Subject: Ball screw axes for our inspection and dispensing stations

We build and run our own electronics lines in eleven plants, and our fitters repair them. We need a compact ball screw linear module, a motorised slide with one moving table. We will take about 1,200 a year. It is a middle-priced product: we will pay for accuracy and long life, but not for show.

The stroke is 210 mm. The table carries 30 kg lying flat, or 10 kg on the few stations where the axis stands upright. It must reach 500 mm/s, push 150 N continuously, and return to a position within 0.02 mm. Each axis covers about 1,000 km a year and should last five years. Sooner or later one will run into its end at full speed with 30 kg on it, and must survive.

We supply the motor: a 100 W servo, 0.32 N m rated, 0.95 N m peak, 3,000 rpm, with or without a brake. It has a 30 mm pilot and four M4 screws on a 46 mm circle. Our couplings are 20 mm across, with a 6 mm bore on your side. We may change motor maker later, and that should not mean a new axis. Switches and cables are ours too; leave us somewhere to fix the switches.

Our beds have six M5 threads in two rows 30 mm apart, at 100 mm pitch. Our tooling plates use four M5 screws on 30 x 74 mm. The whole axis must fit within 420 x 95 x 52 mm without the motor, its fixed frame within 66 mm of width, and weigh under 3 kg.

The halls are dry, at 10 to 40 °C, with some board dust; we may add a flat cover strip. Fitters must be able to swap a complete axis, grease it and reach the coupling without dismantling it, and change its bearings without aligning anything afterwards.

**Design reasoning**

## What the motor and the stroke demand

At 3,000 rpm the motor turns 50 times a second, so 500 mm/s fixes the lead:

| Lead | Speed at 3,000 rpm | Thrust at 0.32 N m, 90 % efficiency | Result |
|---|---|---|---|
| 5 mm | 250 mm/s | 362 N | too slow |
| **10 mm** | 500 mm/s | 181 N | chosen |
| 20 mm | 1,000 mm/s | 90 N | too weak |

Pushing 150 N takes 150 x 10 / (2π x 0.9) = 265 N mm. With about 40 N mm of drag that makes 305, against 320 rated. Upright, 10 kg and the carriage weigh 104 N and take 184 + 40 = 224 N mm.

Peak torque gives 0.95 x 565 = 537 N, taken as 540. That, with 300 N of payload, is the load case for the structure. Thrust at the table's top acts 25 mm above the screw and tips the carriage with 13.5 N m.

## A rail that is also the frame

| Layout | For | Against |
|---|---|---|
| Base plate, two 9 mm miniature rails, bought nut | standard parts; two 20 mm carriages leave 26 mm for a 24 mm nut | both rails, the nut and two bearing supports must be aligned by fitting |
| **Steel U rail with a ball track in each inner wall** | both tracks and the dowel holes for the bearing supports belong to one piece | hardening and grinding |

The fitters must not have to align anything, so the U rail wins. It is 330 long, 60 wide and 21 high. Its 7 mm floor takes the bed screws in 4.7 deep counterbores, which leaves 2.3 under each head. The heads stand 0.3 proud, and the block passes 1 mm above the floor.

## Guide and nut in one block

A separate 24 mm nut could be replaced when worn. On a screw axis at 22 mm it would reach 34 mm, 2 above the present block. With 3 mm of wall over it, the table rises from 47 to the full 52 mm allowed. I cut the nut track into the block instead. The price is that a worn nut means a new block.

Each side has one row of 4 mm balls between pointed-arch grooves. Each ball touches at four points, so one row carries load up, down and sideways. Thirteen balls lie along each track. Leaving out the end balls, which the crowned mouths unload, the worst ball sees 13,500 x 21 / 3,881 + 300 / 22 = 87 N, preload apart.

The nut holds 61 balls of 2.381 mm, 44 of them in the loaded helix: 540 / 44 = 12 N of thrust each. Oversize balls preload both guide and nut, for repeatability. The 12 mm screw has two starts; the nut uses one.

Moulded caps turn the guide balls round into drilled return holes. Retainer strips leave an opening of 3.8 mm, so the guide balls stay in when the block leaves the rail.

## Fixed at the motor, free at the far end

Two opposed angular contact bearings, 8 x 22 x 7, take the thrust. Their cover stands 0.4 mm clear of the housing, so its four M3 screws clamp the outer rings whatever the pair's width. At 0.4 N m they give 4 x 0.4 / (0.2 x 0.003) = 2.7 kN, well above 540 N. A locknut clamps the inner rings against a collar.

The far 696 bearing can slide 1.2 mm deeper before its clip meets the bottom of the seat. A screw 20 K warmer than the rail grows only about 0.08 mm.

## Stopping 30 kg

The load and carriage bring 0.5 x 30.6 x 0.5² = 3.8 J. A polyurethane pad at each end should take about 4.3 J in 3.6 mm of squeeze. The 3.9 mm left still clears the cover's 3 mm screw heads. With the rotors and a motor still driving, though, it is 3.8 + 0.6 + 1.9 = 6.3 J, too much for these pads. A rib on the cap passes the blow through the seal towards the block.

## Pieces at 1,200 a year

Apart from the seal plates, metal pieces are machined, since casting tools would still leave every accurate face to cut. The small plastic pieces, two or four per axis, justify moulds.

| Piece | Material | Process and what it asks |
|---|---|---|
| Rail | C45 steel | drawn channel, milled; tracks induction hardened, ground and lapped; open ends let the wheel run through |
| Block | 18CrNiMo7-6 | milled, bored, carburised with soft threads, ground, lapped |
| Screw shaft | hardened shaft steel | hard-turned from bar with a 2 mm hard skin; journals ground |
| Housing, flange, end plate, saddle | 6061-T6 | milled, anodised; on housing and end plate, bearing seat, joint face and dowel holes in one holding |
| Cover, collar, locknut | C45 steel | turned, blackened |
| Caps, turn guides, nut returns, retainers | acetal | injection moulded |
| Buffers | TPU | injection moulded |
| Seals on their plates | NBR on DC01 steel | rubber moulded onto laser-cut sheet |
| Lock pad | C360 brass | turned |

Balls, bearings, clip, dowels, screws, sleeves and nipple are bought.

## Assembly and repair

The nut track is filled with balls round a 9.9 mm arbor, which the screw pushes out as it is turned in. Block and screw slide into the rail. The housing, with bearings and cover, goes onto two dowels, then the locknut is tightened. The far bearing, end plate, saddle and motor flange follow.

Three windows reach the coupling and the locknut's flats. Holes in the motor wall pass a straight driver to the rail screws. With the table moved aside, every bed screw is open from above. The nipple faces along the channel, with over 200 mm free in front of it when the table is at the motor end.

A new motor face needs only a new flange. The axis itself has no cable or hose; threads in the rail's sides take the switches.

## Check against the brief

| Target | Verdict |
|---|---|
| 210 mm stroke | met by estimate with the present pads, to be checked again with their successors: 240 mm from pad to pad leaves 15 at each end for the overrun beyond the switches. Switch and drive, allowed 10 ms, take 5 mm at 500 mm/s; peak thrust then stops load, carriage and rotors in (3.8 + about 0.6) J / 540 N = 8 mm, so 13 in all. A 300 mm rail would give just 210.08 from pad to pad, with nothing left for this |
| 500 mm/s | met at 3,000 rpm; the screw's 10 mm core whirls only at about 1.2 x 10⁸ x 10 / 335² = 10,700 rpm, even if both ends could tilt |
| 150 N continuous | lying: not shown yet, as 305 of 320 N mm rests on estimated drag and efficiency; the torque must be measured, and if it exceeds 320, smaller balls must cut the preload; pushing upwards with 10 kg: missed, as (150 + 104) x 10 / (2π x 0.9) + 40 = 489 N mm, which the motor gives only as a peak. Question to the buyer: must these stations push upwards with more than (320 - 40) x 2π x 0.9 / 10 - 104 = 54 N for long? If so, they need a counterbalance for the 104 N |
| 30 kg flat | to be tested with the first block's hardness |
| 10 kg upright | torque suffices, 224 of 320 N mm; the screw runs back under load, so order the motor with a brake, and prop the table before loosening the coupling |
| 0.02 mm repeatability | to be tested; a screw 6 K warmer than the rail shifts the table by up to 280 x 11.5 x 10⁻⁶ x 6 = 0.019 mm, so its warming in the stations' cycle must be worked out |
| 5,000 km | to be tested; at an estimated 2.1 kN screw rating and 250 N with preload, (2,100 / 250)³ million turns is 5,900 km |
| End crash | missed by estimate: the pad pushes with about 3.3 kN, 35.6 mm below the table's top, and tips the carriage with at least 3.3 kN x 35.6 mm = 117 N m, about twice what the guide should bear, so the tracks may dent. The rotors' energy also uses up the pad's spare, and a motor still driving adds 540 N x 3.6 mm = 1.9 J. Softer stops with a longer stroke, level with the saddle, must replace the pads; their force and stroke have to be worked out for the load's real height, and may take some of the spare length |
| 420 x 95 x 52 mm, frame 66 | width and height met: 86 x 47, frame 60; length, now 411, to be checked: the new stops must make do with the 9 mm left |
| Under 3 kg | to be checked with the new stops: about 2.8 kg now, and rail and screw weigh about 5.6 g per mm, so 9 mm more would make it 2.9 kg without them |
| Motor, coupling, bed and tooling fits | met for the sizes given: 30 mm pilot, M4 on 46 mm; 6 mm screw end, 28 mm bore round the 20 mm coupling; M5 at 30 x 100 mm below and 30 x 74 mm above; the screw ends 34 mm short of the motor's face, so the lengths of coupling and motor shaft must be checked |
| Swap, grease, reach the coupling | met; a cover strip, if fitted, must come off before the bed screws can be reached |
| Bearings without alignment | met by the dowels, with 0.01 mm of play in housing and end plate |
| Dust, cover strip | strip threads provided; without a strip the channel is open, and only narrow gaps guard the fixed bearings; a trial in board dust must show whether these need seals |
| 10 to 40 °C | met: acetal and NBR stand at least -20 to 80 °C |
| Middle price | not costed, which must be done before release; lapped tracks are the dear part |

The main doubt is the nut track, deep inside the block. In 16MnCr5 it may quench to only about 37 HRC against the 60 wanted, so the block is of 18CrNiMo7-6, which hardens in a slower quench but costs more. The first block must still be measured there. Tall loads are the other limit. The guide should bear about 60 N m in pitch, so at peak thrust the load's centre should stay within about 85 mm of the table. The buyer must tell us the real heights; taller loads need a lower torque limit in the drive.

The new stops are not yet in the model that follows, and they hold up its release. The counterbalance, which stands outside the axis, does not.

design.py (build123d, millimetres) builds the pieces and their assembly, and ends with product, the parts list, where each made piece names the folder of its shop programs. Its other words: bodies: what moves as one, the first standing still; joins: how the copies of a body hold; joints: a tree, each at 0 in the pose drawn; stops: copies that meet at the end of a range; couples: gears, screws, belts and cables; order: each copy with the way it comes from, and how far; show: about six seconds of the product at work; carries: the load of its use; yearly: how many are made in a year; spec: the ratings, loads, sizes and flows of such a product; lead: screwed in along its way; drives: what moves each axis; tools: tool points with their payload. Part 1 of 2:

FILE: design.py
"""Steel ball screw module, size 60: U rail 330 long, screw 12 x 10, one block with saddle, flange for a 40 mm servo."""
from math import acos, atan, cos, degrees, pi, radians, sin, sqrt, tan

from build123d import *


# Heights are above the bed; x runs from the rail's motor end.
AXIS_Z = 22
CARRIAGE_X = 161.5
EDGE = 0.5
LEAD_IN = 0.3
M2_5, M3, M4, M5 = 2.5, 3, 4, 5
PITCH = {M2_5: 0.45, M3: 0.5, M4: 0.7, M5: 0.8}
CLEARANCE = {M2_5: 2.9, M3: 3.4, M5: 5.5}
DRAFT = 1
SLOPE = tan(radians(DRAFT))

# Rail
RAIL_L, RAIL_W, RAIL_H = 330, 60, 21
DATUM_H, SETBACK, RAIL_BEVEL = 8, 0.3, 3
CHANNEL_W = 44
FLOOR_T, FLOOR_R = 7, 1.5
BED_ROWS, BED_PITCH, BED_COUNT = 30, 100, 3  # the size 60 bed pattern for M5 cap screws
BED_BORE_D, BED_BORE_DEPTH = 9.5, 4.7
SENSOR_PITCH, SENSOR_Z, SENSOR_DEPTH = 200, 14, 3
END_SCREW_Y, END_SCREW_Z, END_SCREW_DEPTH = 26.5, (4.5, 16.5), 10
DOWEL_D, DOWEL_L, DOWEL_Y, DOWEL_Z = 3, 10, 15, 3.7  # they hold housing and end plate in line with the tracks
DOWEL_FIT, DOWEL_DEPTH = 0.02, 6  # pressed into the rail, to the end of the reamed length
DOWEL_PLAY = 0.01  # in the end pieces
DOWEL_DRILL, REAMER_RUN_OUT = 2.9, 0.5

# Guide: one row of balls a side in pointed-arch grooves, which fit the nominal ball at four points
# The shop's grinder takes no curve along an open groove: each flank is ground as five tangents, with stock, and lapped from end to end to its arc
GUIDE_BALL, GUIDE_OVERSIZE = 4, 0.002  # the balls are sorted in steps of 2 microns, for a preload of 2 % of the rating
TRACK_Y, TRACK_Z, TRACK_ARC = 21, 15, 2.16
ROOT_RELIEF_W, ROOT_RELIEF_DEPTH = 1.6, 2.2  # from the ball's centre; it frees the wheel and holds grease
RAIL_MOUTH = ((0.3, 0), (-0.05, 1.5))  # lead-in of the tracks: how far it opens, and how far from the end
BLOCK_MOUTH = ((0.3, 0), (0.05, 1), (-0.03, 4))  # a lead-in, then a crown that loads each ball gradually
TURN_R, BALL_WAY_D = 3.5, 4.4
ROW_BALLS, ROW_PITCH, TURN_BALL_ANGLE = 13, 4.2, 36
TURN_Y = TRACK_Y - TURN_R
RETURN_Y = TURN_Y - TURN_R

# Screw shaft: its groove and the nut's are pointed arches, which fit the nominal ball at four points
# The shop neither rolls nor grinds a helix: the screw is hard-turned from bar with a skin of 60 HRC, 2 deep, and the nut is lapped after carburising
# The insert relieves root and edges by up to 0.1, where no ball bears; they are drawn without it
SCREW_D, LEAD, STARTS = 12, 10, 2
NUT_BALL, NUT_OVERSIZE = 2.381, 0.001  # the balls are sorted in steps of 1 micron, for a preload of about 100 N
BALL_CIRCLE_R, GROOVE_ARC = 6.2, 1.3
ENTRY_CHAMFER = 1.1  # to below the groove's root, at the end that is turned into the nut
JOURNAL_D, LOCK_PITCH, LOCK_THREAD_L, LOCK_CHAMFER = 8, 1, 10, 0.6
INPUT_D, INPUT_L = 6, 11  # h7, for the coupling
TAIL_D, TAIL_L, TAIL_SHOULDER_D, TAIL_SHOULDER_L = 6, 7.5, 8, 1.5
CLIP_GROOVE_D, CLIP_GROOVE_W, CLIP_D, CLIP_T = 5, 0.8, 11, 0.7  # DIN 6799
CENTRE_D = 2

# Bearings: bore, outside, width
FIXED_BEARING = (JOURNAL_D, 22, 7)  # 708A, a matched and opposed pair
TAIL_BEARING = (TAIL_D, 15, 5)  # 696ZZ
COLLAR_D, COLLAR_L, COLLAR_NOSE_D, COLLAR_NOSE_L, COLLAR_BORE = 16.5, 3.5, 12, 0.5, 8.02
COLLAR_WAY_D = 17
LOCKNUT_L, LOCKNUT_FLATS, LOCKNUT_FLAT_L = 9, 13, 5.5  # for a 13 spanner
LOCKNUT_RELIEF_D, LOCKNUT_RELIEF_L = 8.5, 1  # clear of the thread's run-out
PAD_D, PAD_L, SET_SCREW_L = 2.3, 1, 3

# Bearing cover
COVER_D, COVER_FLATS, COVER_T = 39, 28, 3.5
FIXED_X, COVER_SPIGOT_PLAY, COVER_RELIEF_D = -1, 0.05, 18.5  # the bearings' face lies in the housing
COVER_GAP = 0.4  # the cover stands clear of the housing, so that its screws clamp the outer rings of any pair of bearings
COVER_CIRCLE, COVER_ANGLE, COVER_SCREW_DEPTH = 33, 30, 8

# Motor housing and end plate
SUPPORT_H, SUPPORT_EDGE = 43, 0.8
HOUSING_L, BEARING_WALL, MOTOR_WALL = 59, 17.5, 9.5
WINDOW_W, WINDOW_R, WINDOW_TOP, WINDOW_FLOOR, SIDE_WINDOW_R = 43, 4, 34, 10, 5
RECESS_FROM, RECESS_R = 14, 3.5
COUPLING_BORE = 28
ACCESS_D = 4  # through the motor wall, for a straight driver on the rail screws
STRIP_X, STRIP_PITCH, STRIP_DEPTH = 6.5, 25, 6  # M3 for an optional cover strip
PLATE_T, PLATE_HOLE_D = 11, 8
TAIL_BORE_DEPTH = 8.5  # deeper than the bearing, so that its outer ring floats
RELIEF_W, RELIEF_DEPTH = 7.5, 3.5
PORT_Y, PORT_Z, PORT_WAY_D, PORT_WAY_DEPTH = 12, 28, 6.5, 4

# Motor flange
FLANGE_W, FLANGE_T, FLANGE_BEVEL = 42, 11, 1
PILOT_D, PILOT_DEPTH, MOTOR_CIRCLE = 30, 4, 46  # 40 mm servo: pilot 30 H7, M4 on a 46 circle
FLANGE_BORE, FLANGE_SPIGOT_L, FLANGE_SPIGOT_PLAY = 25, 2, 0.04
FLANGE_CIRCLE, FLANGE_ANGLE, FLANGE_BORE_D, FLANGE_BORE_DEPTH = 39, 30, 6, 3.5

# Buffers: a pad under the screw at each end, which stops 30 kg from 500 mm/s within 3.6
BUFFER_W, BUFFER_BOTTOM, BUFFER_TOP, BUFFER_L, BUFFER_R = 21, 8.3, 14.5, 7.5, 1
BUFFER_STEM_D, BUFFER_STEM_L, BUFFER_HOLE_D, BARB_D, BARB_L = 3.2, 3, 3, 3.5, 1.5
BUFFER_Y, BUFFER_Z = 8.5, 11.5

# Block
BLOCK_L, BLOCK_W = 53, 43
BLOCK_TOP_W = 41  # wider than the caps' tops, for the wall beside the saddle screws' threads
BLOCK_BOTTOM, SHOULDER_Z, BLOCK_TOP = 8, 25, 32
REBATE_Y = 20.15
MOUNT_PITCH, MOUNT_DEPTH = 30, 8
NUT_BORE = 13
CAP_SCREW_Y, CAP_SCREW_Z, CAP_SCREW_DEPTH = 17.8, 24.3, 4.5
SPIGOT_D, SPIGOT_L, SPIGOT_PLAY = 6.2, 1, 0.2

# Nut circuit: the balls leave the helix along its tangent, at its lead angle, go round one bend and run back under the bore
NUT_TURNS, NUT_RETURN_R, NUT_WAY_D, NUT_BEND_R = 3, 9.8, 2.6, 3
POCKET_W, POCKET_DEPTH, HEAD_SEAT_DEPTH, POCKET_ROOT_R, POCKET_PLAY = 5.4, 15.3, 3, 0.38, 0.05
RETURN_NOSE, RETURN_GAP, RETURN_HEAD_T = 0.7, 0.2, 2.5
RETURN_CORE_D, RETURN_CORE_DEPTH, RETURN_CORE_Z = 2.4, 2.6, (7.5, 11.5)
TONGUE_TIP, TONGUE_ANGLE, TONGUE_GAP = 2.3, 48, 0.15
HELIX_BALLS, BALLS_A_TURN, HOLE_BALLS, HOLE_BALL_PITCH = 44, 16, 9, 2.385
CHANNEL_BALLS, CHANNEL_BALL_FROM, CHANNEL_BALL_PITCH = 4, 1.8, 2.46
LEAD_ANGLE = degrees(atan(LEAD / (2 * pi * BALL_CIRCLE_R)))
EXIT_ANGLE = degrees(acos(BALL_CIRCLE_R / NUT_RETURN_R))
TANGENT_L = NUT_RETURN_R * sin(radians(EXIT_ANGLE))
EXIT_H = LEAD * (NUT_TURNS / 2 - EXIT_ANGLE / 360) - BLOCK_L / 2 + POCKET_DEPTH
POCKET_Y = NUT_WAY_D / 2 + POCKET_PLAY - POCKET_W / 2
POCKET_X, HEAD_X = (-NUT_WAY_D / 2, TANGENT_L), (-NUT_WAY_D / 2, 2 * TANGENT_L + NUT_WAY_D / 2)

# End caps, turn guides, retainers and seals
CAP_T, CAP_TOP, CAP_TOP_W = 7, 31, 37
SLEEVE_D, SLEEVE_BORE, SLEEVE_L, SLEEVE_SEAT_ANGLE = 4.5, 2.7, 6, 30  # bright spacers on the cap screws, in open seats in the caps' shoulders
CAP_PARTING, SCOOP_D, CAP_BOSS_D = 3, 3.4, 5
ANVIL_H, ANVIL_Z = 3.8, 11.2  # a rib through the seal, by which the buffer's blow reaches the block
WELL_Y, WELL_Z, WELL_R, WELL_DEPTH, CAP_WALL = (1, 10.3), (14.2, 24), 0.8, 5.3, 1.5  # grease wells
CORE_D, CORE_PITCH, CORE_COUNT = 2, 4, 5  # a row of cores behind the anvil
ROUND_WELLS = ((7.2, 28.3, 2.4), (15.8, 28.6, 1.8), (13, 10.2, 1.8), (13, 21, 2.4))  # y, z and diameter of the cores that even the walls
GREASE_W, GREASE_DEPTH = 1.5, 1
GUIDE_R, GUIDE_H, NEST_PLAY = 2.5, 6.6, 0.1
RETAINER_T, RETAINER_Z, CRADLE_D = 1.6, 9, 4.1  # a strip under and one over each row leave it an opening of 3.8
HOOK_T, HOOK_L, HOOK_Y = 1.5, 2.8, 18.2
SEAL_T, SEAL_PLATE_T, SEAL_PLATE_HOLE = 1.1, 0.91, 14.5
SEAL_PLATE_INSET, PORT_HOLE_D = 0.2, 3.2
LIP_REACH, LIP_W, LIP_SQUEEZE = 1.5, 1.2, 0.1  # the lips lean at 45 degrees, bend, and wipe with an edge; drawn free, into the rail
LIP_FROM, LIP_TO = FLOOR_T + FLOOR_R, RAIL_H - EDGE
BEAD_D, BEAD_W, BEAD_H = 15.5, 0.8, 0.25  # drawn free, into the cap
WIPER_GAP = 0.15  # the wiper follows the helix as a labyrinth, and does not rub
SEAL_WAIST = CHANNEL_W / 2 + LIP_SQUEEZE - LIP_REACH
PLATE_WAIST = SEAL_WAIST - LIP_W
NIPPLE_FLATS, NIPPLE_H, NIPPLE_L, PLUG_L = 5, 2, 8, 8

# Room for the gates' vestiges: at a flat on each nut return and turn guide, and behind the retainers' hooks
GATE_ROOM = 0.7
RETURN_GATE_X = POCKET_X[0] - POCKET_W / 2 + GATE_ROOM
GUIDE_GATE_Y = GUIDE_R + NEST_PLAY - GATE_ROOM

# Saddle
SADDLE_W, SADDLE_BOTTOM, SADDLE_DECK, SADDLE_TOP = 86, 22, 42, 47
LEDGE_W, LEDGE_ROOT_R, SKIRT_GAP = 10, 0.76, 44
REGISTER_DEPTH, REGISTER_PLAY = 0.5, 0.2
LOAD_ROWS, LOAD_DEPTH = 74, 10  # four M5 for the load on 30 x 74
SADDLE_BORE_D, SADDLE_BORE_DEPTH = 10, 6

# Places along the axis
COVER_SPIGOT_L, COVER_FACE_X = COVER_GAP - FIXED_X, COVER_GAP + COVER_T
SHOULDER_X = FIXED_X + COLLAR_L
FIXED_SEAT = 2 * FIXED_BEARING[2] - FIXED_X
JOURNAL_L = COLLAR_L + 2 * FIXED_BEARING[2]
GROOVED_L = RAIL_L - SHOULDER_X
TAIL_X = RAIL_L + TAIL_SHOULDER_L
SET_SCREW_AT = LOCKNUT_L - LOCKNUT_FLAT_L / 2
CARRIAGE_HALF = BLOCK_L / 2 + CAP_T + SEAL_T + SEAL_PLATE_T
TRAVEL = (COVER_FACE_X + BUFFER_L + CARRIAGE_HALF - CARRIAGE_X, RAIL_L - BUFFER_L - CARRIAGE_HALF - CARRIAGE_X)

SIDES = (1, -1)
END_SCREWS = [(s * END_SCREW_Y, z) for s in SIDES for z in END_SCREW_Z]
DOWELS = [(s * DOWEL_Y, DOWEL_Z) for s in SIDES]
BUFFERS = [(s * BUFFER_Y, BUFFER_Z) for s in SIDES]
CAP_SCREWS = [(s * CAP_SCREW_Y, CAP_SCREW_Z) for s in SIDES]
TRACKS = [(s * TRACK_Y, TRACK_Z) for s in SIDES]
REBATE_TOP = 2 * TRACK_Z - RETAINER_Z + NEST_PLAY
RETURN_HOLES = [(s * RETURN_Y, TRACK_Z) for s in SIDES]
BED_HOLES = [(RAIL_L / 2 + (k - (BED_COUNT - 1) / 2) * BED_PITCH, s * BED_ROWS / 2) for s in SIDES for k in range(BED_COUNT)]
SENSOR_X = [(RAIL_L + s * SENSOR_PITCH) / 2 for s in SIDES]


def four_holes(circle, angle):
    """Four places (y, z) on a circle about the screw, at an angle above and below the level."""
    return [(a * circle / 2 * cos(radians(angle)), AXIS_Z + b * circle / 2 * sin(radians(angle))) for a in SIDES for b in SIDES]


COVER_SCREWS = four_holes(COVER_CIRCLE, COVER_ANGLE)
FLANGE_SCREWS = four_holes(FLANGE_CIRCLE, FLANGE_ANGLE)
MOTOR_SCREWS = four_holes(MOTOR_CIRCLE, 45)
CENTRE = [(0, AXIS_Z)]
NUT_POCKET = Plane((BLOCK_L / 2 - POCKET_DEPTH, 0, AXIS_Z - NUT_RETURN_R), (0, -cos(radians(EXIT_ANGLE)), sin(radians(EXIT_ANGLE))), (1, 0, 0))
BOTH_ENDS = (Rot(0, 0, 0), Rot(0, 0, 180))


def facing(x, way, places=CENTRE):
    """Locations at the places (y, z) of a face at x that looks along the screw, one way or the other."""
    return [Plane((x, y, z), (0, 0, 1), (way, 0, 0)).location for y, z in places]


def drill_depth(size, depth):
    """How deep the tap drill goes for a blind thread."""
    return depth + 2.5 * PITCH[size]


class Turned(BasePartObject):
    """A solid of revolution about z from its (radius, z) corners."""

    def __init__(self, *corners, mode=Mode.ADD):
        outline = Face(Wire.make_polygon([(r, 0, z) for r, z in corners]))
        super().__init__(Solid.revolve(outline, 360, Axis.Z), mode=mode)


def DrilledHole(d, depth):
    """A blind hole that ends in the drill's point."""
    Turned((0, 0), (d / 2, 0), (d / 2, -depth), (0, -depth - d / 2 / tan(radians(59))), mode=Mode.SUBTRACT)


def TappedHole(size, depth):
    DrilledHole(size - PITCH[size], drill_depth(size, depth))
    Turned((0, 0), (size / 2, 0), (size / 2, -depth), (0, -depth), mode=Mode.SUBTRACT)


def Seat(d, depth, lead_in=LEAD_IN):
    """A flat-bottomed bore with a lead-in chamfer."""
    Turned((0, 0), (d / 2 + lead_in, 0), (d / 2, -lead_in), (d / 2, -depth), (0, -depth), mode=Mode.SUBTRACT)


def DowelHole(d):
    Seat(d, DOWEL_DEPTH)
    DrilledHole(DOWEL_DRILL, DOWEL_DEPTH + REAMER_RUN_OUT)


def TrackMouth(mouth):
    Turned((0, 0), *[(GUIDE_BALL / 2 + wider, -depth) for wider, depth in mouth], (0, -mouth[-1][1]), mode=Mode.SUBTRACT)


def arch_shift(arc, ball):
    """How far the centre of a flank lies behind and beside the ball's, so that they touch at 45 degrees."""
    return (arc - ball / 2) * cos(radians(45))


def pointed_arch(arc, ball):
    """A ball groove about the ball's centre, with its point to +x."""
    shift = arch_shift(arc, ball)
    half = sqrt(arc**2 - shift**2)
    with BuildSketch() as arch:
        with BuildLine():
            for s in SIDES:
                ThreePointArc((-half - shift, 0), (-shift, s * (arc - shift)), (half - shift, 0))
        make_face()
    return arch.sketch


def guide_track():
    with BuildSketch() as track:
        add(pointed_arch(TRACK_ARC, GUIDE_BALL))
        Rectangle(ROOT_RELIEF_DEPTH, ROOT_RELIEF_W, align=(Align.MIN, Align.CENTER))
    return track.sketch


def along_helix(section, turns=1, way=1):
    """A section swept square to the balls' right-handed helix about z; its +x points outward (way 1) or inward (-1)."""
    with BuildPart() as coil:
        with BuildLine() as path:
            Helix(LEAD, turns * LEAD, BALL_CIRCLE_R)
        with BuildSketch(Plane((BALL_CIRCLE_R, 0, 0), (way, 0, 0), (0, cos(radians(LEAD_ANGLE)), sin(radians(LEAD_ANGLE))))):
            add(section)
        sweep(path=path.line, is_frenet=True)
    return coil.part


def groove_turn(way):
    """One turn of the ball groove: way -1 points into the screw, +1 into the nut."""
    return along_helix(pointed_arch(GROOVE_ARC, NUT_BALL), way=way)


def groove_filler(gap, turns):
    """A rib that runs in the screw's groove with a gap."""
    with BuildSketch() as section:
        Circle(NUT_BALL / 2 - gap)
    return along_helix(section.sketch, turns)


def make_rail():
    wall = RAIL_W / 2 - SETBACK
    with BuildPart() as rail:
        with BuildSketch(Plane.YZ) as section:
            Polygon((0, 0), (RAIL_W / 2, 0), (RAIL_W / 2, DATUM_H), (wall, DATUM_H), (wall, RAIL_H - RAIL_BEVEL), (wall - RAIL_BEVEL, RAIL_H),
                    (CHANNEL_W / 2 + EDGE, RAIL_H), (CHANNEL_W / 2, RAIL_H - EDGE), (CHANNEL_W / 2, FLOOR_T), (0, FLOOR_T), align=None)
            fillet(section.vertices().sort_by_distance((CHANNEL_W / 2, FLOOR_T))[0], FLOOR_R)
            with Locations((TRACK_Y, TRACK_Z)):
                add(guide_track(), mode=Mode.SUBTRACT)
            mirror(about=Plane.YZ)
        extrude(amount=RAIL_L)
        with Locations(*[(x, y, FLOOR_T) for x, y in BED_HOLES]):
            CounterBoreHole(CLEARANCE[M5] / 2, BED_BORE_D / 2, BED_BORE_DEPTH, FLOOR_T)
        with Locations(*[Plane((x, s * wall, SENSOR_Z), z_dir=(0, s, 0)).location for x in SENSOR_X for s in SIDES]):
            TappedHole(M2_5, SENSOR_DEPTH)
        with Locations(*facing(0, -1, END_SCREWS), *facing(RAIL_L, 1, END_SCREWS)):
            TappedHole(M3, END_SCREW_DEPTH)
        with Locations(*facing(0, -1, DOWELS), *facing(RAIL_L, 1, DOWELS)):
            DowelHole(DOWEL_D - DOWEL_FIT)
        with Locations(*facing(0, -1, TRACKS), *facing(RAIL_L, 1, TRACKS)):
            TrackMouth(RAIL_MOUTH)
    return rail.part


def make_motor_housing():
    top = AXIS_Z + SUPPORT_H / 2
    window_l = HOUSING_L - BEARING_WALL - MOTOR_WALL
    window_x = -BEARING_WALL - window_l / 2
    recess_l = HOUSING_L - RECESS_FROM - MOTOR_WALL
    with BuildPart() as housing:
        with Locations((-HOUSING_L / 2, 0, AXIS_Z)):
            Box(HOUSING_L, RAIL_W, SUPPORT_H)
        chamfer(housing.edges(), SUPPORT_EDGE)
        # three windows to reach the coupling
        with BuildSketch(Plane.XY.offset(top)):
            with Locations((window_x, 0)):
                RectangleRounded(window_l, WINDOW_W, WINDOW_R)
        extrude(amount=WINDOW_TOP - SIDE_WINDOW_R - top, mode=Mode.SUBTRACT)
        chamfer(housing.faces().sort_by(Axis.Z)[-1].inner_wires()[0].edges(), EDGE)
        with BuildSketch(Plane.XZ):
            with Locations((window_x, (WINDOW_TOP + WINDOW_FLOOR) / 2)):
                RectangleRounded(window_l, WINDOW_TOP - WINDOW_FLOOR, SIDE_WINDOW_R)
        extrude(amount=RAIL_W, both=True, mode=Mode.SUBTRACT)
        # side recesses for the rail screws
        with BuildSketch(Plane.XZ.offset(WINDOW_W / 2)) as recess:
            with Locations((-RECESS_FROM - recess_l / 2, WINDOW_TOP / 2)):
                Rectangle(recess_l, WINDOW_TOP)
            fillet(recess.vertices().group_by(Axis.Y)[-1], RECESS_R)
        cutter = extrude(amount=RAIL_W / 2, mode=Mode.SUBTRACT)
        mirror(cutter, Plane.XZ, mode=Mode.SUBTRACT)
        with Locations(*facing(-HOUSING_L, -1)):
            Seat(COUPLING_BORE, HOUSING_L - BEARING_WALL, EDGE)
        with Locations(*facing(-HOUSING_L + MOTOR_WALL / 2, -1, FLANGE_SCREWS)):
            Cylinder(M3 / 2, MOTOR_WALL + 2 * SIDE_WINDOW_R, mode=Mode.SUBTRACT)
        with Locations(*facing(-HOUSING_L, -1, END_SCREWS)):
            Hole(ACCESS_D / 2, MOTOR_WALL)
        with Locations(*facing(0, 1)):
            Seat(FIXED_BEARING[1], FIXED_SEAT)
            Hole(COLLAR_WAY_D / 2, BEARING_WALL)
        with Locations(*facing(0, 1, COVER_SCREWS)):
            TappedHole(M3, COVER_SCREW_DEPTH)
        with Locations(*facing(0, 1, END_SCREWS)):
            Hole(CLEARANCE[M3] / 2, RECESS_FROM)
        with Locations(*facing(0, 1, DOWELS)):
            DowelHole(DOWEL_D + DOWEL_PLAY)
        with Locations((-STRIP_X, 0, top)), GridLocations(0, STRIP_PITCH, 1, 2):
            TappedHole(M3, STRIP_DEPTH)
    return housing.part


def make_motor_flange():
    spigot_r = (COUPLING_BORE - FLANGE_SPIGOT_PLAY) / 2
    with BuildPart() as flange:
        with BuildSketch(Plane.YZ) as outline:
            with Locations(*CENTRE):
                Rectangle(FLANGE_W, FLANGE_W)
            chamfer(outline.vertices(), FLANGE_BEVEL)
        extrude(amount=-FLANGE_T)
        chamfer(flange.faces().sort_by(Axis.X)[0].edges(), EDGE)
        with Locations(*facing(0, 1)):
            Turned((0, 0), (spigot_r, 0), (spigot_r, FLANGE_SPIGOT_L - LEAD_IN), (spigot_r - LEAD_IN, FLANGE_SPIGOT_L), (0, FLANGE_SPIGOT_L))
        with Locations(*facing(-FLANGE_T, -1)):
            Seat(PILOT_D, PILOT_DEPTH)
            Hole(FLANGE_BORE / 2)
        with Locations(*facing(-FLANGE_T, -1, FLANGE_SCREWS)):
            CounterBoreHole(CLEARANCE[M3] / 2, FLANGE_BORE_D / 2, FLANGE_BORE_DEPTH)
        with Locations(*facing(-FLANGE_T, -1, MOTOR_SCREWS)):
            Hole(M4 / 2)
    return flange.part


def make_end_plate():
    low, high = END_SCREW_Z
    with BuildPart() as plate:
        with Locations((PLATE_T / 2, 0, AXIS_Z)):
            Box(PLATE_T, RAIL_W, SUPPORT_H)
        chamfer(plate.edges(), SUPPORT_EDGE)
        # screw reliefs: the upper ones open to the side, the lower ones take the corner
        with BuildSketch(Plane.YZ.offset(PLATE_T)):
            with Locations((END_SCREW_Y + RELIEF_W / 2, high)):
                SlotCenterToCenter(RELIEF_W, RELIEF_W)
            with Locations((END_SCREW_Y + RELIEF_W / 2, low - RELIEF_W / 2)):
                RectangleRounded(2 * RELIEF_W, 2 * RELIEF_W, RELIEF_W / 2)
            mirror(about=Plane.YZ)
        extrude(amount=-RELIEF_DEPTH, mode=Mode.SUBTRACT)
        with Locations(*facing(0, -1)):
            Seat(TAIL_BEARING[1], TAIL_BORE_DEPTH)
            Hole(PLATE_HOLE_D / 2)
        with Locations(*facing(0, -1, END_SCREWS)):
            Hole(CLEARANCE[M3] / 2)
        with Locations(*facing(0, -1, DOWELS)):
            DowelHole(DOWEL_D + DOWEL_PLAY)
        with Locations(*facing(0, -1, BUFFERS)):
            DrilledHole(BUFFER_HOLE_D, COVER_T)
        # room for a long grease nipple
        with Locations(*facing(0, -1, [(PORT_Y, PORT_Z)])):
            DrilledHole(PORT_WAY_D, PORT_WAY_DEPTH)
        with Locations((STRIP_X, 0, AXIS_Z + SUPPORT_H / 2)), GridLocations(0, STRIP_PITCH, 1, 2):
            TappedHole(M3, STRIP_DEPTH)
    return plate.part


def make_bearing_cover():
    """Its axis is z and its x points up in the module; the spigot presses on the outer rings."""
    spigot_r = (FIXED_BEARING[1] - COVER_SPIGOT_PLAY) / 2
    with BuildPart() as cover:
        Turned((COLLAR_WAY_D / 2, 0), (COVER_RELIEF_D / 2, 0), (COVER_RELIEF_D / 2, -COVER_SPIGOT_L), (spigot_r - LEAD_IN, -COVER_SPIGOT_L),
               (spigot_r, LEAD_IN - COVER_SPIGOT_L), (spigot_r, 0), (COVER_D / 2, 0), (COVER_D / 2, COVER_T - EDGE), (COVER_D / 2 - EDGE, COVER_T),
               (COLLAR_WAY_D / 2 + EDGE, COVER_T), (COLLAR_WAY_D / 2, COVER_T - EDGE))
        Box(COVER_FLATS, 2 * COVER_D, 4 * COVER_T, mode=Mode.INTERSECT)
        with Locations(*[(z - AXIS_Z, y) for y, z in COVER_SCREWS]):
            Hole(CLEARANCE[M3] / 2)
        with Locations(*[(z - AXIS_Z, y) for y, z in BUFFERS]):
            Hole(BUFFER_HOLE_D / 2)
    return cover.part


def make_screw_shaft():
    """Along z from the shoulder of the fixed end. The nut uses one of its two starts."""
    thread_end = -JOURNAL_L - LOCK_THREAD_L
    start, tail = thread_end - INPUT_L, GROOVED_L + TAIL_SHOULDER_L
    clip, end = tail + TAIL_BEARING[2], tail + TAIL_L
    turn = groove_turn(-1)
    with BuildPart() as shaft:
        Turned((0, start), (INPUT_D / 2 - EDGE, start), (INPUT_D / 2, start + EDGE), (INPUT_D / 2, thread_end),
               (JOURNAL_D / 2 - LOCK_CHAMFER, thread_end), (JOURNAL_D / 2, thread_end + LOCK_CHAMFER), (JOURNAL_D / 2, 0),
               (SCREW_D / 2 - LEAD_IN, 0), (SCREW_D / 2, LEAD_IN), (SCREW_D / 2, GROOVED_L - ENTRY_CHAMFER), (SCREW_D / 2 - ENTRY_CHAMFER, GROOVED_L),
               (TAIL_SHOULDER_D / 2, GROOVED_L), (TAIL_SHOULDER_D / 2, tail), (TAIL_D / 2, tail),
               (TAIL_D / 2, clip), (CLIP_GROOVE_D / 2, clip), (CLIP_GROOVE_D / 2, clip + CLIP_GROOVE_W), (TAIL_D / 2, clip + CLIP_GROOVE_W),
               (TAIL_D / 2, end - LEAD_IN), (TAIL_D / 2 - LEAD_IN, end), (0, end))
        with Locations(Pos(0, 0, end), Pos(0, 0, start) * Rot(180, 0, 0)):
            Turned((0, 0), (CENTRE_D / 2, 0), (0, -CENTRE_D / 2 / tan(radians(30))), mode=Mode.SUBTRACT)
        for k in range(STARTS):
            for first in (-1, 0):
                with Locations(*[Pos(0, 0, n * LEAD) * Rot(0, 0, 360 * k / STARTS) for n in range(first, int(GROOVED_L / LEAD) + 1, 2)]):
                    add(turn, mode=Mode.SUBTRACT, clean=False)
    return shaft.part


def make_collar():
    """The nose bears on an inner ring; the rim runs in the cover as a gap seal."""
    with BuildPart() as collar:
        Turned((COLLAR_BORE / 2 + LEAD_IN, 0), (COLLAR_NOSE_D / 2, 0), (COLLAR_NOSE_D / 2, COLLAR_NOSE_L), (COLLAR_D / 2, COLLAR_NOSE_L),
               (COLLAR_D / 2, COLLAR_L - LEAD_IN), (COLLAR_D / 2 - LEAD_IN, COLLAR_L), (COLLAR_BORE / 2 + LEAD_IN, COLLAR_L),
               (COLLAR_BORE / 2, COLLAR_L - LEAD_IN), (COLLAR_BORE / 2, LEAD_IN))
    return collar.part


def make_locknut():
    """It has the collar's nose and rim, and its flats stand out of the housing's wall."""
    with BuildPart() as nut:
        Turned((0, LOCKNUT_RELIEF_L), (LOCKNUT_RELIEF_D / 2, LOCKNUT_RELIEF_L), (LOCKNUT_RELIEF_D / 2, 0), (COLLAR_NOSE_D / 2, 0), (COLLAR_NOSE_D / 2, COLLAR_NOSE_L),
               (COLLAR_D / 2, COLLAR_NOSE_L), (COLLAR_D / 2, LOCKNUT_L - LEAD_IN), (COLLAR_D / 2 - LEAD_IN, LOCKNUT_L), (0, LOCKNUT_L))
        with BuildSketch(Plane.XY.offset(LOCKNUT_L)):
            Circle(COLLAR_D)
            Rectangle(2 * COLLAR_D, LOCKNUT_FLATS, mode=Mode.SUBTRACT)
        extrude(amount=-LOCKNUT_FLAT_L, mode=Mode.SUBTRACT)
        Hole(JOURNAL_D / 2)  # M8 x 1
        with Locations(Pos(0, 0, SET_SCREW_AT) * Rot(0, 90, 0)):
            Cylinder(M3 / 2, COLLAR_D, align=(Align.CENTER, Align.CENTER, Align.MIN), mode=Mode.SUBTRACT)
    return nut.part


def make_lock_pad():
    with BuildPart() as pad:
        Cylinder(PAD_D / 2, PAD_L, align=(Align.CENTER, Align.CENTER, Align.MIN))
    return pad.part


def make_buffer():
    """It lies as the bearing cover does. Its stems are pressed into drilled holes and hold there by barbs."""
    barb = BARB_L - BUFFER_STEM_L
    with BuildPart() as buffer:
        with BuildSketch() as outline:
            with Locations((BUFFER_BOTTOM - AXIS_Z, 0)):
                Rectangle(BUFFER_TOP - BUFFER_BOTTOM, BUFFER_W, align=(Align.MIN, Align.CENTER))
            Circle(COLLAR_WAY_D / 2, mode=Mode.SUBTRACT)
            fillet(outline.vertices(), BUFFER_R)
        extrude(amount=BUFFER_L, taper=DRAFT)
        with Locations(*[(z - AXIS_Z, y) for y, z in BUFFERS]):
            Turned((0, -BUFFER_STEM_L), (BUFFER_STEM_D / 2 - LEAD_IN, -BUFFER_STEM_L), (BARB_D / 2, barb), (BUFFER_STEM_D / 2, barb), (BUFFER_STEM_D / 2, 0), (0, 0))
    return buffer.part


def block_outline(top, inset=0, waist=None, top_w=CAP_TOP_W):
    """The corners (y, z) of the section that block, caps and seals share; with a waist, it is narrower inside the rail."""
    low, high = BLOCK_W / 2 - inset, top_w / 2 - inset
    foot = [(waist, BLOCK_BOTTOM + inset), (waist, RAIL_H), (low, RAIL_H + low - waist)] if waist else [(low, BLOCK_BOTTOM + inset)]
    half = foot + [(low, SHOULDER_Z), (high, SHOULDER_Z + low - high), (high, top - inset)]
    return half + [(-y, z) for y, z in reversed(half)]


def PocketSlot(ends, play=0):
    with Locations((sum(ends) / 2, POCKET_Y)):
        SlotCenterToCenter(ends[1] - ends[0], POCKET_W - 2 * play)


def nut_pocket():
    """The pocket for a nut return. Its outer wall closes the ball way, and its round end eases the balls into the track; the head's seat spans the bore."""
    with BuildPart() as pocket:
        with BuildSketch():
            PocketSlot(POCKET_X)
        extrude(amount=POCKET_DEPTH)
        fillet(pocket.edges().group_by(Axis.Z)[0], POCKET_ROOT_R)
        with BuildSketch(Plane.XY.offset(POCKET_DEPTH)):
            PocketSlot(HEAD_X)
        extrude(amount=-HEAD_SEAT_DEPTH)
    return pocket.part


def make_block():
    """Guide carriage and ball nut in one; it is the same from either end."""
    turn, pocket, turns = groove_turn(1), nut_pocket(), int(BLOCK_L / 2 / LEAD) + 1
    with BuildPart() as block:
        with BuildSketch(Plane.YZ):
            Polygon(*block_outline(BLOCK_TOP, top_w=BLOCK_TOP_W), align=None)
            for s in SIDES:
                with Locations((s * TRACK_Y, TRACK_Z)):
                    add(guide_track(), rotation=90 + 90 * s, mode=Mode.SUBTRACT)
                with Locations((s * (REBATE_Y + GUIDE_BALL / 2), REBATE_TOP)):
                    Rectangle(GUIDE_BALL, REBATE_TOP, align=(Align.CENTER, Align.MAX), mode=Mode.SUBTRACT)
            with Locations(*RETURN_HOLES):
                Circle(BALL_WAY_D / 2, mode=Mode.SUBTRACT)
            with Locations((0, AXIS_Z - NUT_RETURN_R)):
                Circle(NUT_WAY_D / 2, mode=Mode.SUBTRACT)
            with Locations(*CENTRE):
                Circle(NUT_BORE / 2, mode=Mode.SUBTRACT)
        extrude(amount=BLOCK_L / 2, both=True)
        chamfer(block.edges().group_by(Axis.Z)[-1], LEAD_IN)
        for n in range(-turns, turns):
            with Locations(*facing(n * LEAD, 1)):
                add(turn, mode=Mode.SUBTRACT)
        with Locations(*[end * NUT_POCKET.location for end in BOTH_ENDS]):
            add(pocket, mode=Mode.SUBTRACT)
        for way in SIDES:
            with Locations(*facing(way * BLOCK_L / 2, way, RETURN_HOLES)):
                Hole((SPIGOT_D + SPIGOT_PLAY) / 2, SPIGOT_L + SPIGOT_PLAY)
            with Locations(*facing(way * BLOCK_L / 2, way, CAP_SCREWS)):
                TappedHole(M2_5, CAP_SCREW_DEPTH)
            with Locations(*facing(way * BLOCK_L / 2, way, TRACKS)):
                TrackMouth(BLOCK_MOUTH)
        with Locations((0, 0, BLOCK_TOP)), GridLocations(MOUNT_PITCH, MOUNT_PITCH, 2, 2):
            TappedHole(M5, MOUNT_DEPTH)
    return block.part


def nut_path():
    """The balls' way through a nut return, from the helix to the return hole."""
    slope = radians(LEAD_ANGLE)
    bend_x = NUT_BEND_R * (1 + sin(slope))
    bend_z = EXIT_H + (TANGENT_L - bend_x) * tan(slope)
    down = bend_z - NUT_BEND_R * cos(slope)
    with BuildLine(Plane.XZ) as path:
        Line((TANGENT_L, EXIT_H), (bend_x, bend_z))
        ThreePointArc((bend_x, bend_z), (NUT_BEND_R, down + NUT_BEND_R), (0, down))
        Line((0, down), (0, -EDGE))
    return path.wire()


def nut_channel():
    """A round-bottomed way, open toward the pocket's wall."""
    path = nut_path()
    with BuildPart() as channel:
        with BuildSketch(Plane(path @ 0, (0, 1, 0), path % 0)):
            Circle(NUT_WAY_D / 2)
            Rectangle(NUT_WAY_D, NUT_WAY_D, align=(Align.MIN, Align.CENTER))
        sweep(path=path)
    return channel.part


def make_nut_return():
    """It fills its pocket; the head keeps it from swinging, and the cap bears on it. The tongue runs in the screw's groove and scoops the balls from below."""
    screw = (TANGENT_L, -BALL_CIRCLE_R)
    rib = groove_filler(TONGUE_GAP, TONGUE_ANGLE / 360)
    with BuildPart() as tongue:
        with Locations(Pos(*screw, EXIT_H) * Rot(0, 0, 90)):
            add(rib)
        split(bisect_by=Plane.YZ.offset(TANGENT_L - TONGUE_TIP), keep=Keep.BOTTOM)
    with BuildPart() as piece:
        with BuildSketch():
            PocketSlot(POCKET_X, POCKET_PLAY)
        extrude(amount=POCKET_DEPTH)
        chamfer(piece.edges().group_by(Axis.Z)[0], POCKET_ROOT_R)
        split(bisect_by=Plane.YZ.offset(TANGENT_L - RETURN_NOSE), keep=Keep.BOTTOM)
        with BuildSketch(Plane.XY.offset(POCKET_DEPTH)):
            PocketSlot(HEAD_X, POCKET_PLAY)
        extrude(amount=-RETURN_HEAD_T)
        # a flat for the gate
        split(bisect_by=Plane.YZ.offset(RETURN_GATE_X))
        with Locations(screw):
            Hole(SCREW_D / 2 + RETURN_GAP)
        add(tongue.part)
        add(nut_channel(), mode=Mode.SUBTRACT)
        with Locations(*[Plane((0, NUT_WAY_D / 2, z), z_dir=(0, 1, 0)).location for z in RETURN_CORE_Z]):
            Hole(RETURN_CORE_D / 2, RETURN_CORE_DEPTH)
    return piece.part


def cap_hollows():
    """All that is open to a cap's inner face: ball turns, seats of turn guides and sleeves, retainer notches, grease wells and channels."""
    cores = [((k - (CORE_COUNT - 1) / 2) * CORE_PITCH, ANVIL_Z, CORE_D) for k in range(CORE_COUNT)]
    with BuildPart() as hollows:
        with Locations((0, TURN_Y, TRACK_Z)):
            Torus(TURN_R, BALL_WAY_D / 2, rotation=(0, 0, 180))
            Cylinder(TURN_R, BALL_WAY_D, rotation=(0, 0, 180))
            Cylinder(GUIDE_R + NEST_PLAY, GUIDE_H + 2 * NEST_PLAY, rotation=(0, 0, 180))
        # the hooks have no play away from the balls
        with BuildSketch(Plane.XY.offset(RETAINER_Z), Plane.XY.offset(2 * TRACK_Z - RETAINER_Z - HOOK_T - NEST_PLAY)):
            with Locations((0, HOOK_Y - NEST_PLAY)):
                Rectangle(HOOK_T + NEST_PLAY, GUIDE_BALL, align=Align.MIN)
                Rectangle(HOOK_L + GATE_ROOM, HOOK_T + 2 * NEST_PLAY, align=Align.MIN)
        extrude(amount=HOOK_T + NEST_PLAY)
        with BuildSketch(Plane.YZ):
            with Locations(Pos(CAP_SCREWS[0]) * Rot(0, 0, SLEEVE_SEAT_ANGLE) * Pos(SLEEVE_D / 2, 0)):
                SlotCenterToCenter(SLEEVE_D, SLEEVE_D + 2 * NEST_PLAY + 2 * SLEEVE_L * SLOPE)
        extrude(amount=SLEEVE_L, taper=DRAFT)
        with BuildSketch(Plane.YZ) as well:
            with Locations((WELL_Y[0], WELL_Z[0])):
                Rectangle(WELL_Y[1] - WELL_Y[0], WELL_Z[1] - WELL_Z[0], align=Align.MIN)
            with Locations(*CENTRE):
                Circle(NUT_BORE / 2 + CAP_WALL, mode=Mode.SUBTRACT)
            fillet(well.vertices(), WELL_R)
            for y, z, d in [*ROUND_WELLS, *cores[CORE_COUNT // 2:]]:
                with Locations((y, z)):
                    Circle(d / 2)
        extrude(amount=WELL_DEPTH, taper=DRAFT)
        # from the port to the well, and from there to the turn, the screw and the other side
        with BuildSketch(Plane.YZ):
            with Locations((WELL_Y[1], TRACK_Z)):
                Rectangle(2 * TURN_R, GREASE_W)
            with Locations((NUT_BORE / 2 + CAP_WALL / 2, AXIS_Z)):
                Rectangle(2 * CAP_WALL, GREASE_W)
            with Locations((0, ANVIL_Z)):
                Rectangle(2 * cores[-1][0], GREASE_W)
            with BuildLine():
                Line((PORT_Y, PORT_Z), (WELL_Y[1] - GREASE_W, WELL_Z[1] - GREASE_W))
                Line(cores[-1][:2], (cores[-1][0], TRACK_Z))
            trace(line_width=GREASE_W)
        extrude(amount=GREASE_DEPTH)
        split(bisect_by=Plane.YZ)
        mirror(about=Plane.XZ)
        with Locations(*facing(0, -1, [(-PORT_Y, PORT_Z)])):
            Turned((0, 0), (M3 / 2, 0), (M3 / 2 - WELL_DEPTH * SLOPE, -WELL_DEPTH), (0, -WELL_DEPTH))
    return hollows.part


def make_end_cap():
    """Its inner face lies at x = 0."""
    with BuildPart() as cap:
        with BuildSketch(Plane.YZ.offset(CAP_PARTING)):
            Polygon(*block_outline(CAP_TOP), align=None)
        extrude(amount=-CAP_PARTING)
        # the lips that scoop the balls out of the rail
        with BuildSketch(Plane.YZ.offset(CAP_PARTING)):
            Polygon(*block_outline(CAP_TOP), align=None)
            with Locations(*TRACKS):
                Circle(SCOOP_D / 2)
        extrude(amount=CAP_T - CAP_PARTING, taper=DRAFT)
        with Locations(*facing(0, -1)):
            Turned((0, 0), (NUT_BORE / 2, 0), (NUT_BORE / 2, -CAP_PARTING), (NUT_BORE / 2 + (CAP_T - CAP_PARTING) * SLOPE, -CAP_T), (0, -CAP_T), mode=Mode.SUBTRACT)
        add(cap_hollows(), mode=Mode.SUBTRACT)
        # half spigots that line the turns up with the return holes
        with BuildSketch(Plane.YZ):
            with Locations(*RETURN_HOLES):
                Circle(SPIGOT_D / 2)
                Circle(BALL_WAY_D / 2, mode=Mode.SUBTRACT)
            Rectangle(2 * RETURN_Y, 2 * CAP_TOP, mode=Mode.INTERSECT)
            with Locations((0, TRACK_Z)):
                Rectangle(2 * RETURN_Y, GREASE_W, mode=Mode.SUBTRACT)
        extrude(amount=-SPIGOT_L)
        # bosses and anvil reach through the seal, and the seal plate bears on them
        with BuildSketch(Plane.YZ.offset(CAP_T)):
            with Locations(*CAP_SCREWS):
                Circle(CAP_BOSS_D / 2)
            with Locations((0, ANVIL_Z)):
                SlotOverall(BUFFER_W, ANVIL_H)
        extrude(amount=SEAL_T)
        with Locations(*facing(0, -1, CAP_SCREWS)):
            Hole(CLEARANCE[M2_5] / 2)
        with Locations(*facing(0, -1, [(PORT_Y, PORT_Z)])):
            Hole(M3 / 2)
    return cap.part


def make_turn_guide():
    """Half a spool, round which the balls turn; its spigot completes the cap's."""
    with BuildPart() as guide:
        Cylinder(GUIDE_R, GUIDE_H, rotation=(0, 0, 180))
        Torus(TURN_R, BALL_WAY_D / 2, rotation=(0, 0, 180), mode=Mode.SUBTRACT)
        split(bisect_by=Plane.YZ)
        with BuildSketch(Plane.YZ):
            with Locations((-TURN_R, 0)):
                Circle(SPIGOT_D / 2)
                Circle(BALL_WAY_D / 2, mode=Mode.SUBTRACT)
            Rectangle(2 * GUIDE_R, GUIDE_H, mode=Mode.INTERSECT)
        extrude(amount=-SPIGOT_L)
        # a flat for the gate
        split(bisect_by=Plane.XZ.offset(-GUIDE_GATE_Y))
    return guide.part


def make_ball_retainer():
    """A strip along the row of balls, with a hook for each cap; its origin lies under the middle of the track. Turned over, it closes the row from above."""
    inner, end = HOOK_Y - TRACK_Y, BLOCK_L / 2
    with BuildPart() as retainer:
        with BuildSketch(Plane.YZ):
            Rectangle(RETAINER_T, TRACK_Z - RETAINER_Z, align=(Align.CENTER, Align.MIN))
            with Locations((0, TRACK_Z - RETAINER_Z)):
                Circle(CRADLE_D / 2, mode=Mode.SUBTRACT)
        extrude(amount=end - NEST_PLAY, both=True)
        with BuildSketch():
            Polygon((end - HOOK_T, RETAINER_T / 2), (end - HOOK_T, -RETAINER_T / 2), (end + NEST_PLAY, -RETAINER_T / 2), (end + NEST_PLAY, inner),
                    (end + HOOK_L, inner), (end + HOOK_L, inner + HOOK_T), (end + HOOK_T, inner + HOOK_T),
                    (end + HOOK_T, RETAINER_T / 2), align=None)
            mirror(about=Plane.YZ)
        extrude(amount=HOOK_T)
    return retainer.part


def make_seal_plate():
    """Flat in xy: x is across the module and y is up."""
    with BuildPart() as plate:
        with BuildSketch() as outline:
            Polygon(*block_outline(CAP_TOP, SEAL_PLATE_INSET, PLATE_WAIST), align=None)
            fillet(outline.vertices(), EDGE)
            with Locations(*CENTRE):
                Circle(SEAL_PLATE_HOLE / 2, mode=Mode.SUBTRACT)
            with Locations(*CAP_SCREWS):
                Circle(CLEARANCE[M2_5] / 2, mode=Mode.SUBTRACT)
            with Locations((PORT_Y, PORT_Z)):
                Circle(PORT_HOLE_D / 2, mode=Mode.SUBTRACT)
        extrude(amount=SEAL_PLATE_T)
    return plate.part


def lip_funnel():
    """What lies within the lips' outer face, with a tooth for each track; the lips end above the floor, so that the bed screws' heads pass under the seal."""
    sections = ((LIP_SQUEEZE - LIP_REACH, SEAL_PLATE_T - LIP_REACH), (LIP_SQUEEZE, SEAL_PLATE_T))
    with BuildPart() as funnel:
        for wider, z in sections:
            with BuildSketch(Plane.XY.offset(z)), Locations((0, LIP_FROM)):
                Rectangle(CHANNEL_W + 2 * wider, LIP_TO - LIP_FROM, align=(Align.CENTER, Align.MIN))
        loft(ruled=True)
        for wider, z in sections:
            with BuildSketch(Plane.XY.offset(z)), Locations((0, TRACK_Z)):
                SlotCenterToCenter(2 * TRACK_Y, GUIDE_BALL + 2 * wider)
        loft(ruled=True)
    return funnel.part

def make_end_seal():
    """Moulded onto the back of the seal plate: lips for the rail's walls and tracks, a helical wiper with a tooth for each start, and a bead against the cap."""
    first, last = -SEAL_T - NUT_BALL / 2, SEAL_PLATE_T + NUT_BALL / 2
    inside = CHANNEL_W / 2 + LIP_SQUEEZE - LIP_W
    groove_angle = 90 + 360 * (BLOCK_L / 2 + CAP_T + SEAL_T + first) / LEAD
    tooth = groove_filler(WIPER_GAP, (last - first) / LEAD)
    with BuildPart() as teeth:
        with Locations(*[Pos(0, AXIS_Z, first) * Rot(0, 0, groove_angle + 360 * k / STARTS) for k in range(STARTS)]):
            add(tooth)
        with Locations((0, AXIS_Z, -SEAL_T)):
            Cylinder(NUT_BORE / 2, SEAL_T + SEAL_PLATE_T, align=(Align.CENTER, Align.CENTER, Align.MIN), mode=Mode.INTERSECT)
    with BuildPart() as seal:
        add(lip_funnel())
        with BuildSketch(Plane.XZ):
            Polygon((SEAL_PLATE_T - inside, 0), (inside - SEAL_PLATE_T, 0), (inside, SEAL_PLATE_T), (-inside, SEAL_PLATE_T), align=None)
        extrude(amount=RAIL_H, both=True, mode=Mode.SUBTRACT)
        with BuildSketch():
            Polygon(*block_outline(CAP_TOP, waist=SEAL_WAIST), align=None)
            with Locations((0, TRACK_Z)):
                SlotCenterToCenter(2 * TRACK_Y, GUIDE_BALL + 2 * (LIP_SQUEEZE - LIP_REACH))
        extrude(amount=-SEAL_T)
        with BuildSketch():
            with Locations(*CENTRE):
                Circle(SEAL_PLATE_HOLE / 2)
        extrude(amount=SEAL_PLATE_T)
        with BuildSketch():
            with Locations(*CAP_SCREWS):
                Circle(CAP_BOSS_D / 2 + NEST_PLAY)
            with Locations((0, ANVIL_Z)):
                SlotOverall(BUFFER_W + 2 * NEST_PLAY, ANVIL_H + 2 * NEST_PLAY)
            with Locations((PORT_Y, PORT_Z)):
                Circle(PORT_HOLE_D / 2)
            with Locations(*CENTRE):
                Circle(SCREW_D / 2 + WIPER_GAP)
        extrude(amount=SEAL_T, both=True, mode=Mode.SUBTRACT)
        add(teeth.part)
        with Locations((0, AXIS_Z, -SEAL_T)):
            Turned(((BEAD_D - BEAD_W) / 2, 0), ((BEAD_D + BEAD_W) / 2, 0), ((BEAD_D + BEAD_H) / 2, -BEAD_H), ((BEAD_D - BEAD_H) / 2, -BEAD_H))
    return seal.part


def make_saddle():
    under = BLOCK_TOP - REGISTER_DEPTH
    register, ledge = (BLOCK_TOP_W + REGISTER_PLAY) / 2, SADDLE_W / 2 - LEDGE_W
    with BuildPart() as saddle:
        with BuildSketch(Plane.YZ) as section:
            Polygon((0, BLOCK_TOP), (register, BLOCK_TOP), (register, under), (SKIRT_GAP / 2, under), (SKIRT_GAP / 2, SADDLE_BOTTOM), (SADDLE_W / 2, SADDLE_BOTTOM),
                    (SADDLE_W / 2, SADDLE_TOP), (ledge, SADDLE_TOP), (ledge, SADDLE_DECK), (0, SADDLE_DECK), align=None)
            fillet(section.vertices().sort_by_distance((ledge, SADDLE_DECK))[0], LEDGE_ROOT_R)
            mirror(about=Plane.YZ)
        extrude(amount=BLOCK_L / 2, both=True)
        with Locations((0, 0, SADDLE_DECK)), GridLocations(MOUNT_PITCH, MOUNT_PITCH, 2, 2):
            CounterBoreHole(CLEARANCE[M5] / 2, SADDLE_BORE_D / 2, SADDLE_BORE_DEPTH)
        with Locations((0, 0, SADDLE_TOP)), GridLocations(MOUNT_PITCH, LOAD_ROWS, 2, 2):
            TappedHole(M5, LOAD_DEPTH)
    return saddle.part


# Bought parts
def make_cap_screw(size, length):
    head_d, key = {M3: (5.5, 2.5), M5: (8.5, 4)}[size]
    tip, edge = 0.12 * size, 0.1 * size
    with BuildPart() as screw:
        Turned((0, -length), (size / 2 - tip, -length), (size / 2, tip - length), (size / 2, 0), (head_d / 2, 0), (head_d / 2, size - edge), (head_d / 2 - edge, size), (0, size))
        with BuildSketch(Plane.XY.offset(size)):
            RegularPolygon(key / 2, 6, major_radius=False)
        extrude(amount=-0.55 * size, mode=Mode.SUBTRACT)
    return screw.part


def make_button_screw(length):
    with BuildPart() as screw:
        with BuildSketch(Plane.XZ):
            with BuildLine():
                Polyline((0.95, 1.4), (0, 1.4), (0, -length), (0.95, -length), (1.25, 0.3 - length), (1.25, 0), (2.35, 0), (2.35, 0.2))
                RadiusArc((2.35, 0.2), (0.95, 1.4), -2.6)
            make_face()
        revolve(axis=Axis.Z)
        with BuildSketch(Plane.XY.offset(1.4)):
            RegularPolygon(0.75, 6, major_radius=False)
        extrude(amount=-1, mode=Mode.SUBTRACT)
    return screw.part


def make_set_screw(length):
    with BuildPart() as screw:
        Turned((0, -length), (1.15, -length), (1.5, 0.35 - length), (1.5, 0), (0, 0))
        with BuildSketch():
            RegularPolygon(0.75, 6, major_radius=False)
        extrude(amount=-1.2, mode=Mode.SUBTRACT)
    return screw.part


def make_grease_nipple():
    with BuildPart() as nipple:
        with BuildSketch():
            RegularPolygon(NIPPLE_FLATS / 2, 6, major_radius=False)
        extrude(amount=NIPPLE_H)
        Cylinder(M3 / 2, NIPPLE_L, align=(Align.CENTER, Align.CENTER, Align.MAX))
        with Locations((0, 0, NIPPLE_H)):
            CounterSinkHole(0.6, 1.8, counter_sink_angle=120)
    return nipple.part


def make_dowel():
    with BuildPart() as dowel:
        Cylinder(DOWEL_D / 2, DOWEL_L, align=(Align.CENTER, Align.CENTER, Align.MIN))
        chamfer(dowel.edges().filter_by(GeomType.CIRCLE), LEAD_IN)
    return dowel.part


def make_cap_sleeve():
    with BuildPart() as sleeve:
        Cylinder(SLEEVE_D / 2, SLEEVE_L, align=(Align.CENTER, Align.CENTER, Align.MIN))
        Hole(SLEEVE_BORE / 2)
    return sleeve.part


def make_clip():
    with BuildPart() as clip:
        with BuildSketch():
            Circle(CLIP_D / 2)
            Circle(CLIP_GROOVE_D / 2, mode=Mode.SUBTRACT)
            Rectangle(CLIP_D, 0.82 * CLIP_GROOVE_D, align=(Align.MIN, Align.CENTER), mode=Mode.SUBTRACT)
        extrude(amount=CLIP_T)
    return clip.part


def make_ball(d):
    with BuildPart() as ball:
        Sphere(d / 2)
    return ball.part


def make_inner_ring(bore, outside, width):
    land = (bore + 0.32 * (outside - bore)) / 2
    with BuildPart() as ring:
        Turned((bore / 2 + LEAD_IN, 0), (land, 0), (land, width), (bore / 2 + LEAD_IN, width), (bore / 2, width - LEAD_IN), (bore / 2, LEAD_IN))
    return ring.part


def make_outer_ring(bore, outside, width):
    """With the balls, cage and shields, which stand back from its faces."""
    inside, land, r = (bore + 0.32 * (outside - bore)) / 2 + 0.1, (bore + 0.72 * (outside - bore)) / 2, outside / 2
    with BuildPart() as ring:
        Turned((inside, LEAD_IN), (land, LEAD_IN), (land, 0), (r - LEAD_IN, 0), (r, LEAD_IN), (r, width - LEAD_IN), (r - LEAD_IN, width),
               (land, width), (land, width - LEAD_IN), (inside, width - LEAD_IN))
    return ring.part


# Where the balls lie, in the block's coordinates
ROW_X = [(k - (ROW_BALLS - 1) / 2) * ROW_PITCH for k in range(ROW_BALLS)]
TRACK_BALLS = [Pos(x, s * TRACK_Y, TRACK_Z) for s in SIDES for x in ROW_X]
RETURNING_BALLS = [Pos(x, s * RETURN_Y, TRACK_Z) for s in SIDES for x in ROW_X]
TURNING_BALLS = [end * Pos(BLOCK_L / 2, s * TURN_Y, TRACK_Z) * Rot(0, 0, a * TURN_BALL_ANGLE) * Pos(TURN_R, 0, 0) for end in BOTH_ENDS for s in SIDES for a in SIDES]
HELIX_TURNS = [(k - (HELIX_BALLS - 1) / 2) / BALLS_A_TURN for k in range(HELIX_BALLS)]
LOADED_BALLS = [Pos(t * LEAD, 0, AXIS_Z) * Rot(360 * t, 0, 0) * Pos(0, 0, BALL_CIRCLE_R) for t in HELIX_TURNS]
UNDER_BALLS = [Pos((k - (HOLE_BALLS - 1) / 2) * HOLE_BALL_PITCH, 0, AXIS_Z - NUT_RETURN_R) for k in range(HOLE_BALLS)]
LIFTED_BALLS = [end * NUT_POCKET.location * Pos(nut_path().position_at(CHANNEL_BALL_FROM + k * CHANNEL_BALL_PITCH, PositionMode.LENGTH))
                for end in BOTH_ENDS for k in range(CHANNEL_BALLS)]

if __name__ == "__main__":
    carriage = Pos(CARRIAGE_X, 0, 0)
    caps = [carriage * end * Pos(BLOCK_L / 2, 0, 0) for end in BOTH_ENDS]
    seals = [cap * Plane.YZ.offset(CAP_T + SEAL_T).location for cap in caps]
    plate_face = CAP_T + SEAL_T + SEAL_PLATE_T
    lock = facing(-FIXED_SEAT, -1)[0]
    lock_hole = lock * Pos(0, 0, SET_SCREW_AT) * Rot(0, 90, 0)
    fixed_seats = [facing(FIXED_X - k * FIXED_BEARING[2], -1)[0] for k in range(2)]
    strips = [end * Pos(0, TRACK_Y, TRACK_Z) * Rot(0, over, 0) * Pos(0, 0, RETAINER_Z - TRACK_Z) for end in BOTH_ENDS for over in (0, 180)]
    buffer, dowel, sleeve = make_buffer(), make_dowel(), make_cap_sleeve()
    end_cap, turn_guide, nut_return, retainer = make_end_cap(), make_turn_guide(), make_nut_return(), make_ball_retainer()
    end_seal, seal_plate = make_end_seal(), make_seal_plate()
    guide_ball, nut_ball = make_ball(GUIDE_BALL + GUIDE_OVERSIZE), make_ball(NUT_BALL + NUT_OVERSIZE)
    inner_ring, outer_ring = make_inner_ring(*FIXED_BEARING), make_outer_ring(*FIXED_BEARING)
    m3x10, m3x16, m3x20, m5x10 = make_cap_screw(M3, 10), make_cap_screw(M3, 16), make_cap_screw(M3, 20), make_cap_screw(M5, 10)
    button_screw = make_button_screw(12)
    assembly = Compound(children=[
        Location() * make_rail(),  # Rail-1
        Location() * make_motor_housing(),  # Motor housing-1
        Pos(-HOUSING_L, 0, 0) * make_motor_flange(),  # Motor flange-1
        Pos(RAIL_L, 0, 0) * make_end_plate(),  # End plate-1
        facing(COVER_GAP, 1)[0] * make_bearing_cover(),  # Bearing cover-1
        *[place * buffer for place in facing(COVER_FACE_X, 1) + facing(RAIL_L, -1)],  # Buffer
        *[place * dowel for place in facing(DOWEL_DEPTH, -1, DOWELS) + facing(RAIL_L - DOWEL_DEPTH, 1, DOWELS)],  # Dowel
        *[place * m3x20 for place in facing(-RECESS_FROM, -1, END_SCREWS)],  # Housing screw
        *[place * m3x16 for place in facing(RAIL_L + PLATE_T - RELIEF_DEPTH, 1, END_SCREWS)],  # End plate screw
        *[place * m3x16 for place in facing(FLANGE_BORE_DEPTH - FLANGE_T - HOUSING_L, -1, FLANGE_SCREWS)],  # Flange screw
        *[place * m3x10 for place in facing(COVER_FACE_X, 1, COVER_SCREWS)],  # Cover screw
        *[place * outer_ring for place in fixed_seats],  # Fixed bearing outer ring
        *[place * inner_ring for place in fixed_seats],  # Fixed bearing inner ring
        facing(TAIL_X, 1)[0] * make_outer_ring(*TAIL_BEARING),  # Tail bearing outer ring-1
        facing(TAIL_X, 1)[0] * make_inner_ring(*TAIL_BEARING),  # Tail bearing inner ring-1
        facing(SHOULDER_X, 1)[0] * Rot(0, 0, 360 * (SHOULDER_X - CARRIAGE_X) / LEAD) * make_screw_shaft(),  # Screw shaft-1
        facing(FIXED_X, 1)[0] * make_collar(),  # Collar-1
        lock * make_locknut(),  # Locknut-1
        lock_hole * Pos(0, 0, JOURNAL_D / 2) * make_lock_pad(),  # Lock pad-1
        lock_hole * Pos(0, 0, JOURNAL_D / 2 + PAD_L + SET_SCREW_L) * make_set_screw(SET_SCREW_L),  # Set screw-1
        facing(TAIL_X + TAIL_BEARING[2] + (CLIP_GROOVE_W - CLIP_T) / 2, 1)[0] * make_clip(),  # Clip-1
        carriage * make_block(),  # Block-1
        carriage * make_saddle(),  # Saddle-1
        *[carriage * Pos(0, 0, SADDLE_DECK - SADDLE_BORE_DEPTH) * place * m5x10 for place in GridLocations(MOUNT_PITCH, MOUNT_PITCH, 2, 2)],  # Saddle screw
        *[place * end_cap for place in caps],  # End cap
        *[cap * Pos(0, s * TURN_Y, TRACK_Z) * Rot(90 - 90 * s, 0, 0) * turn_guide for cap in caps for s in SIDES],  # Turn guide
        *[carriage * end * NUT_POCKET.location * nut_return for end in BOTH_ENDS],  # Nut return
        *[carriage * place * retainer for place in strips],  # Ball retainer
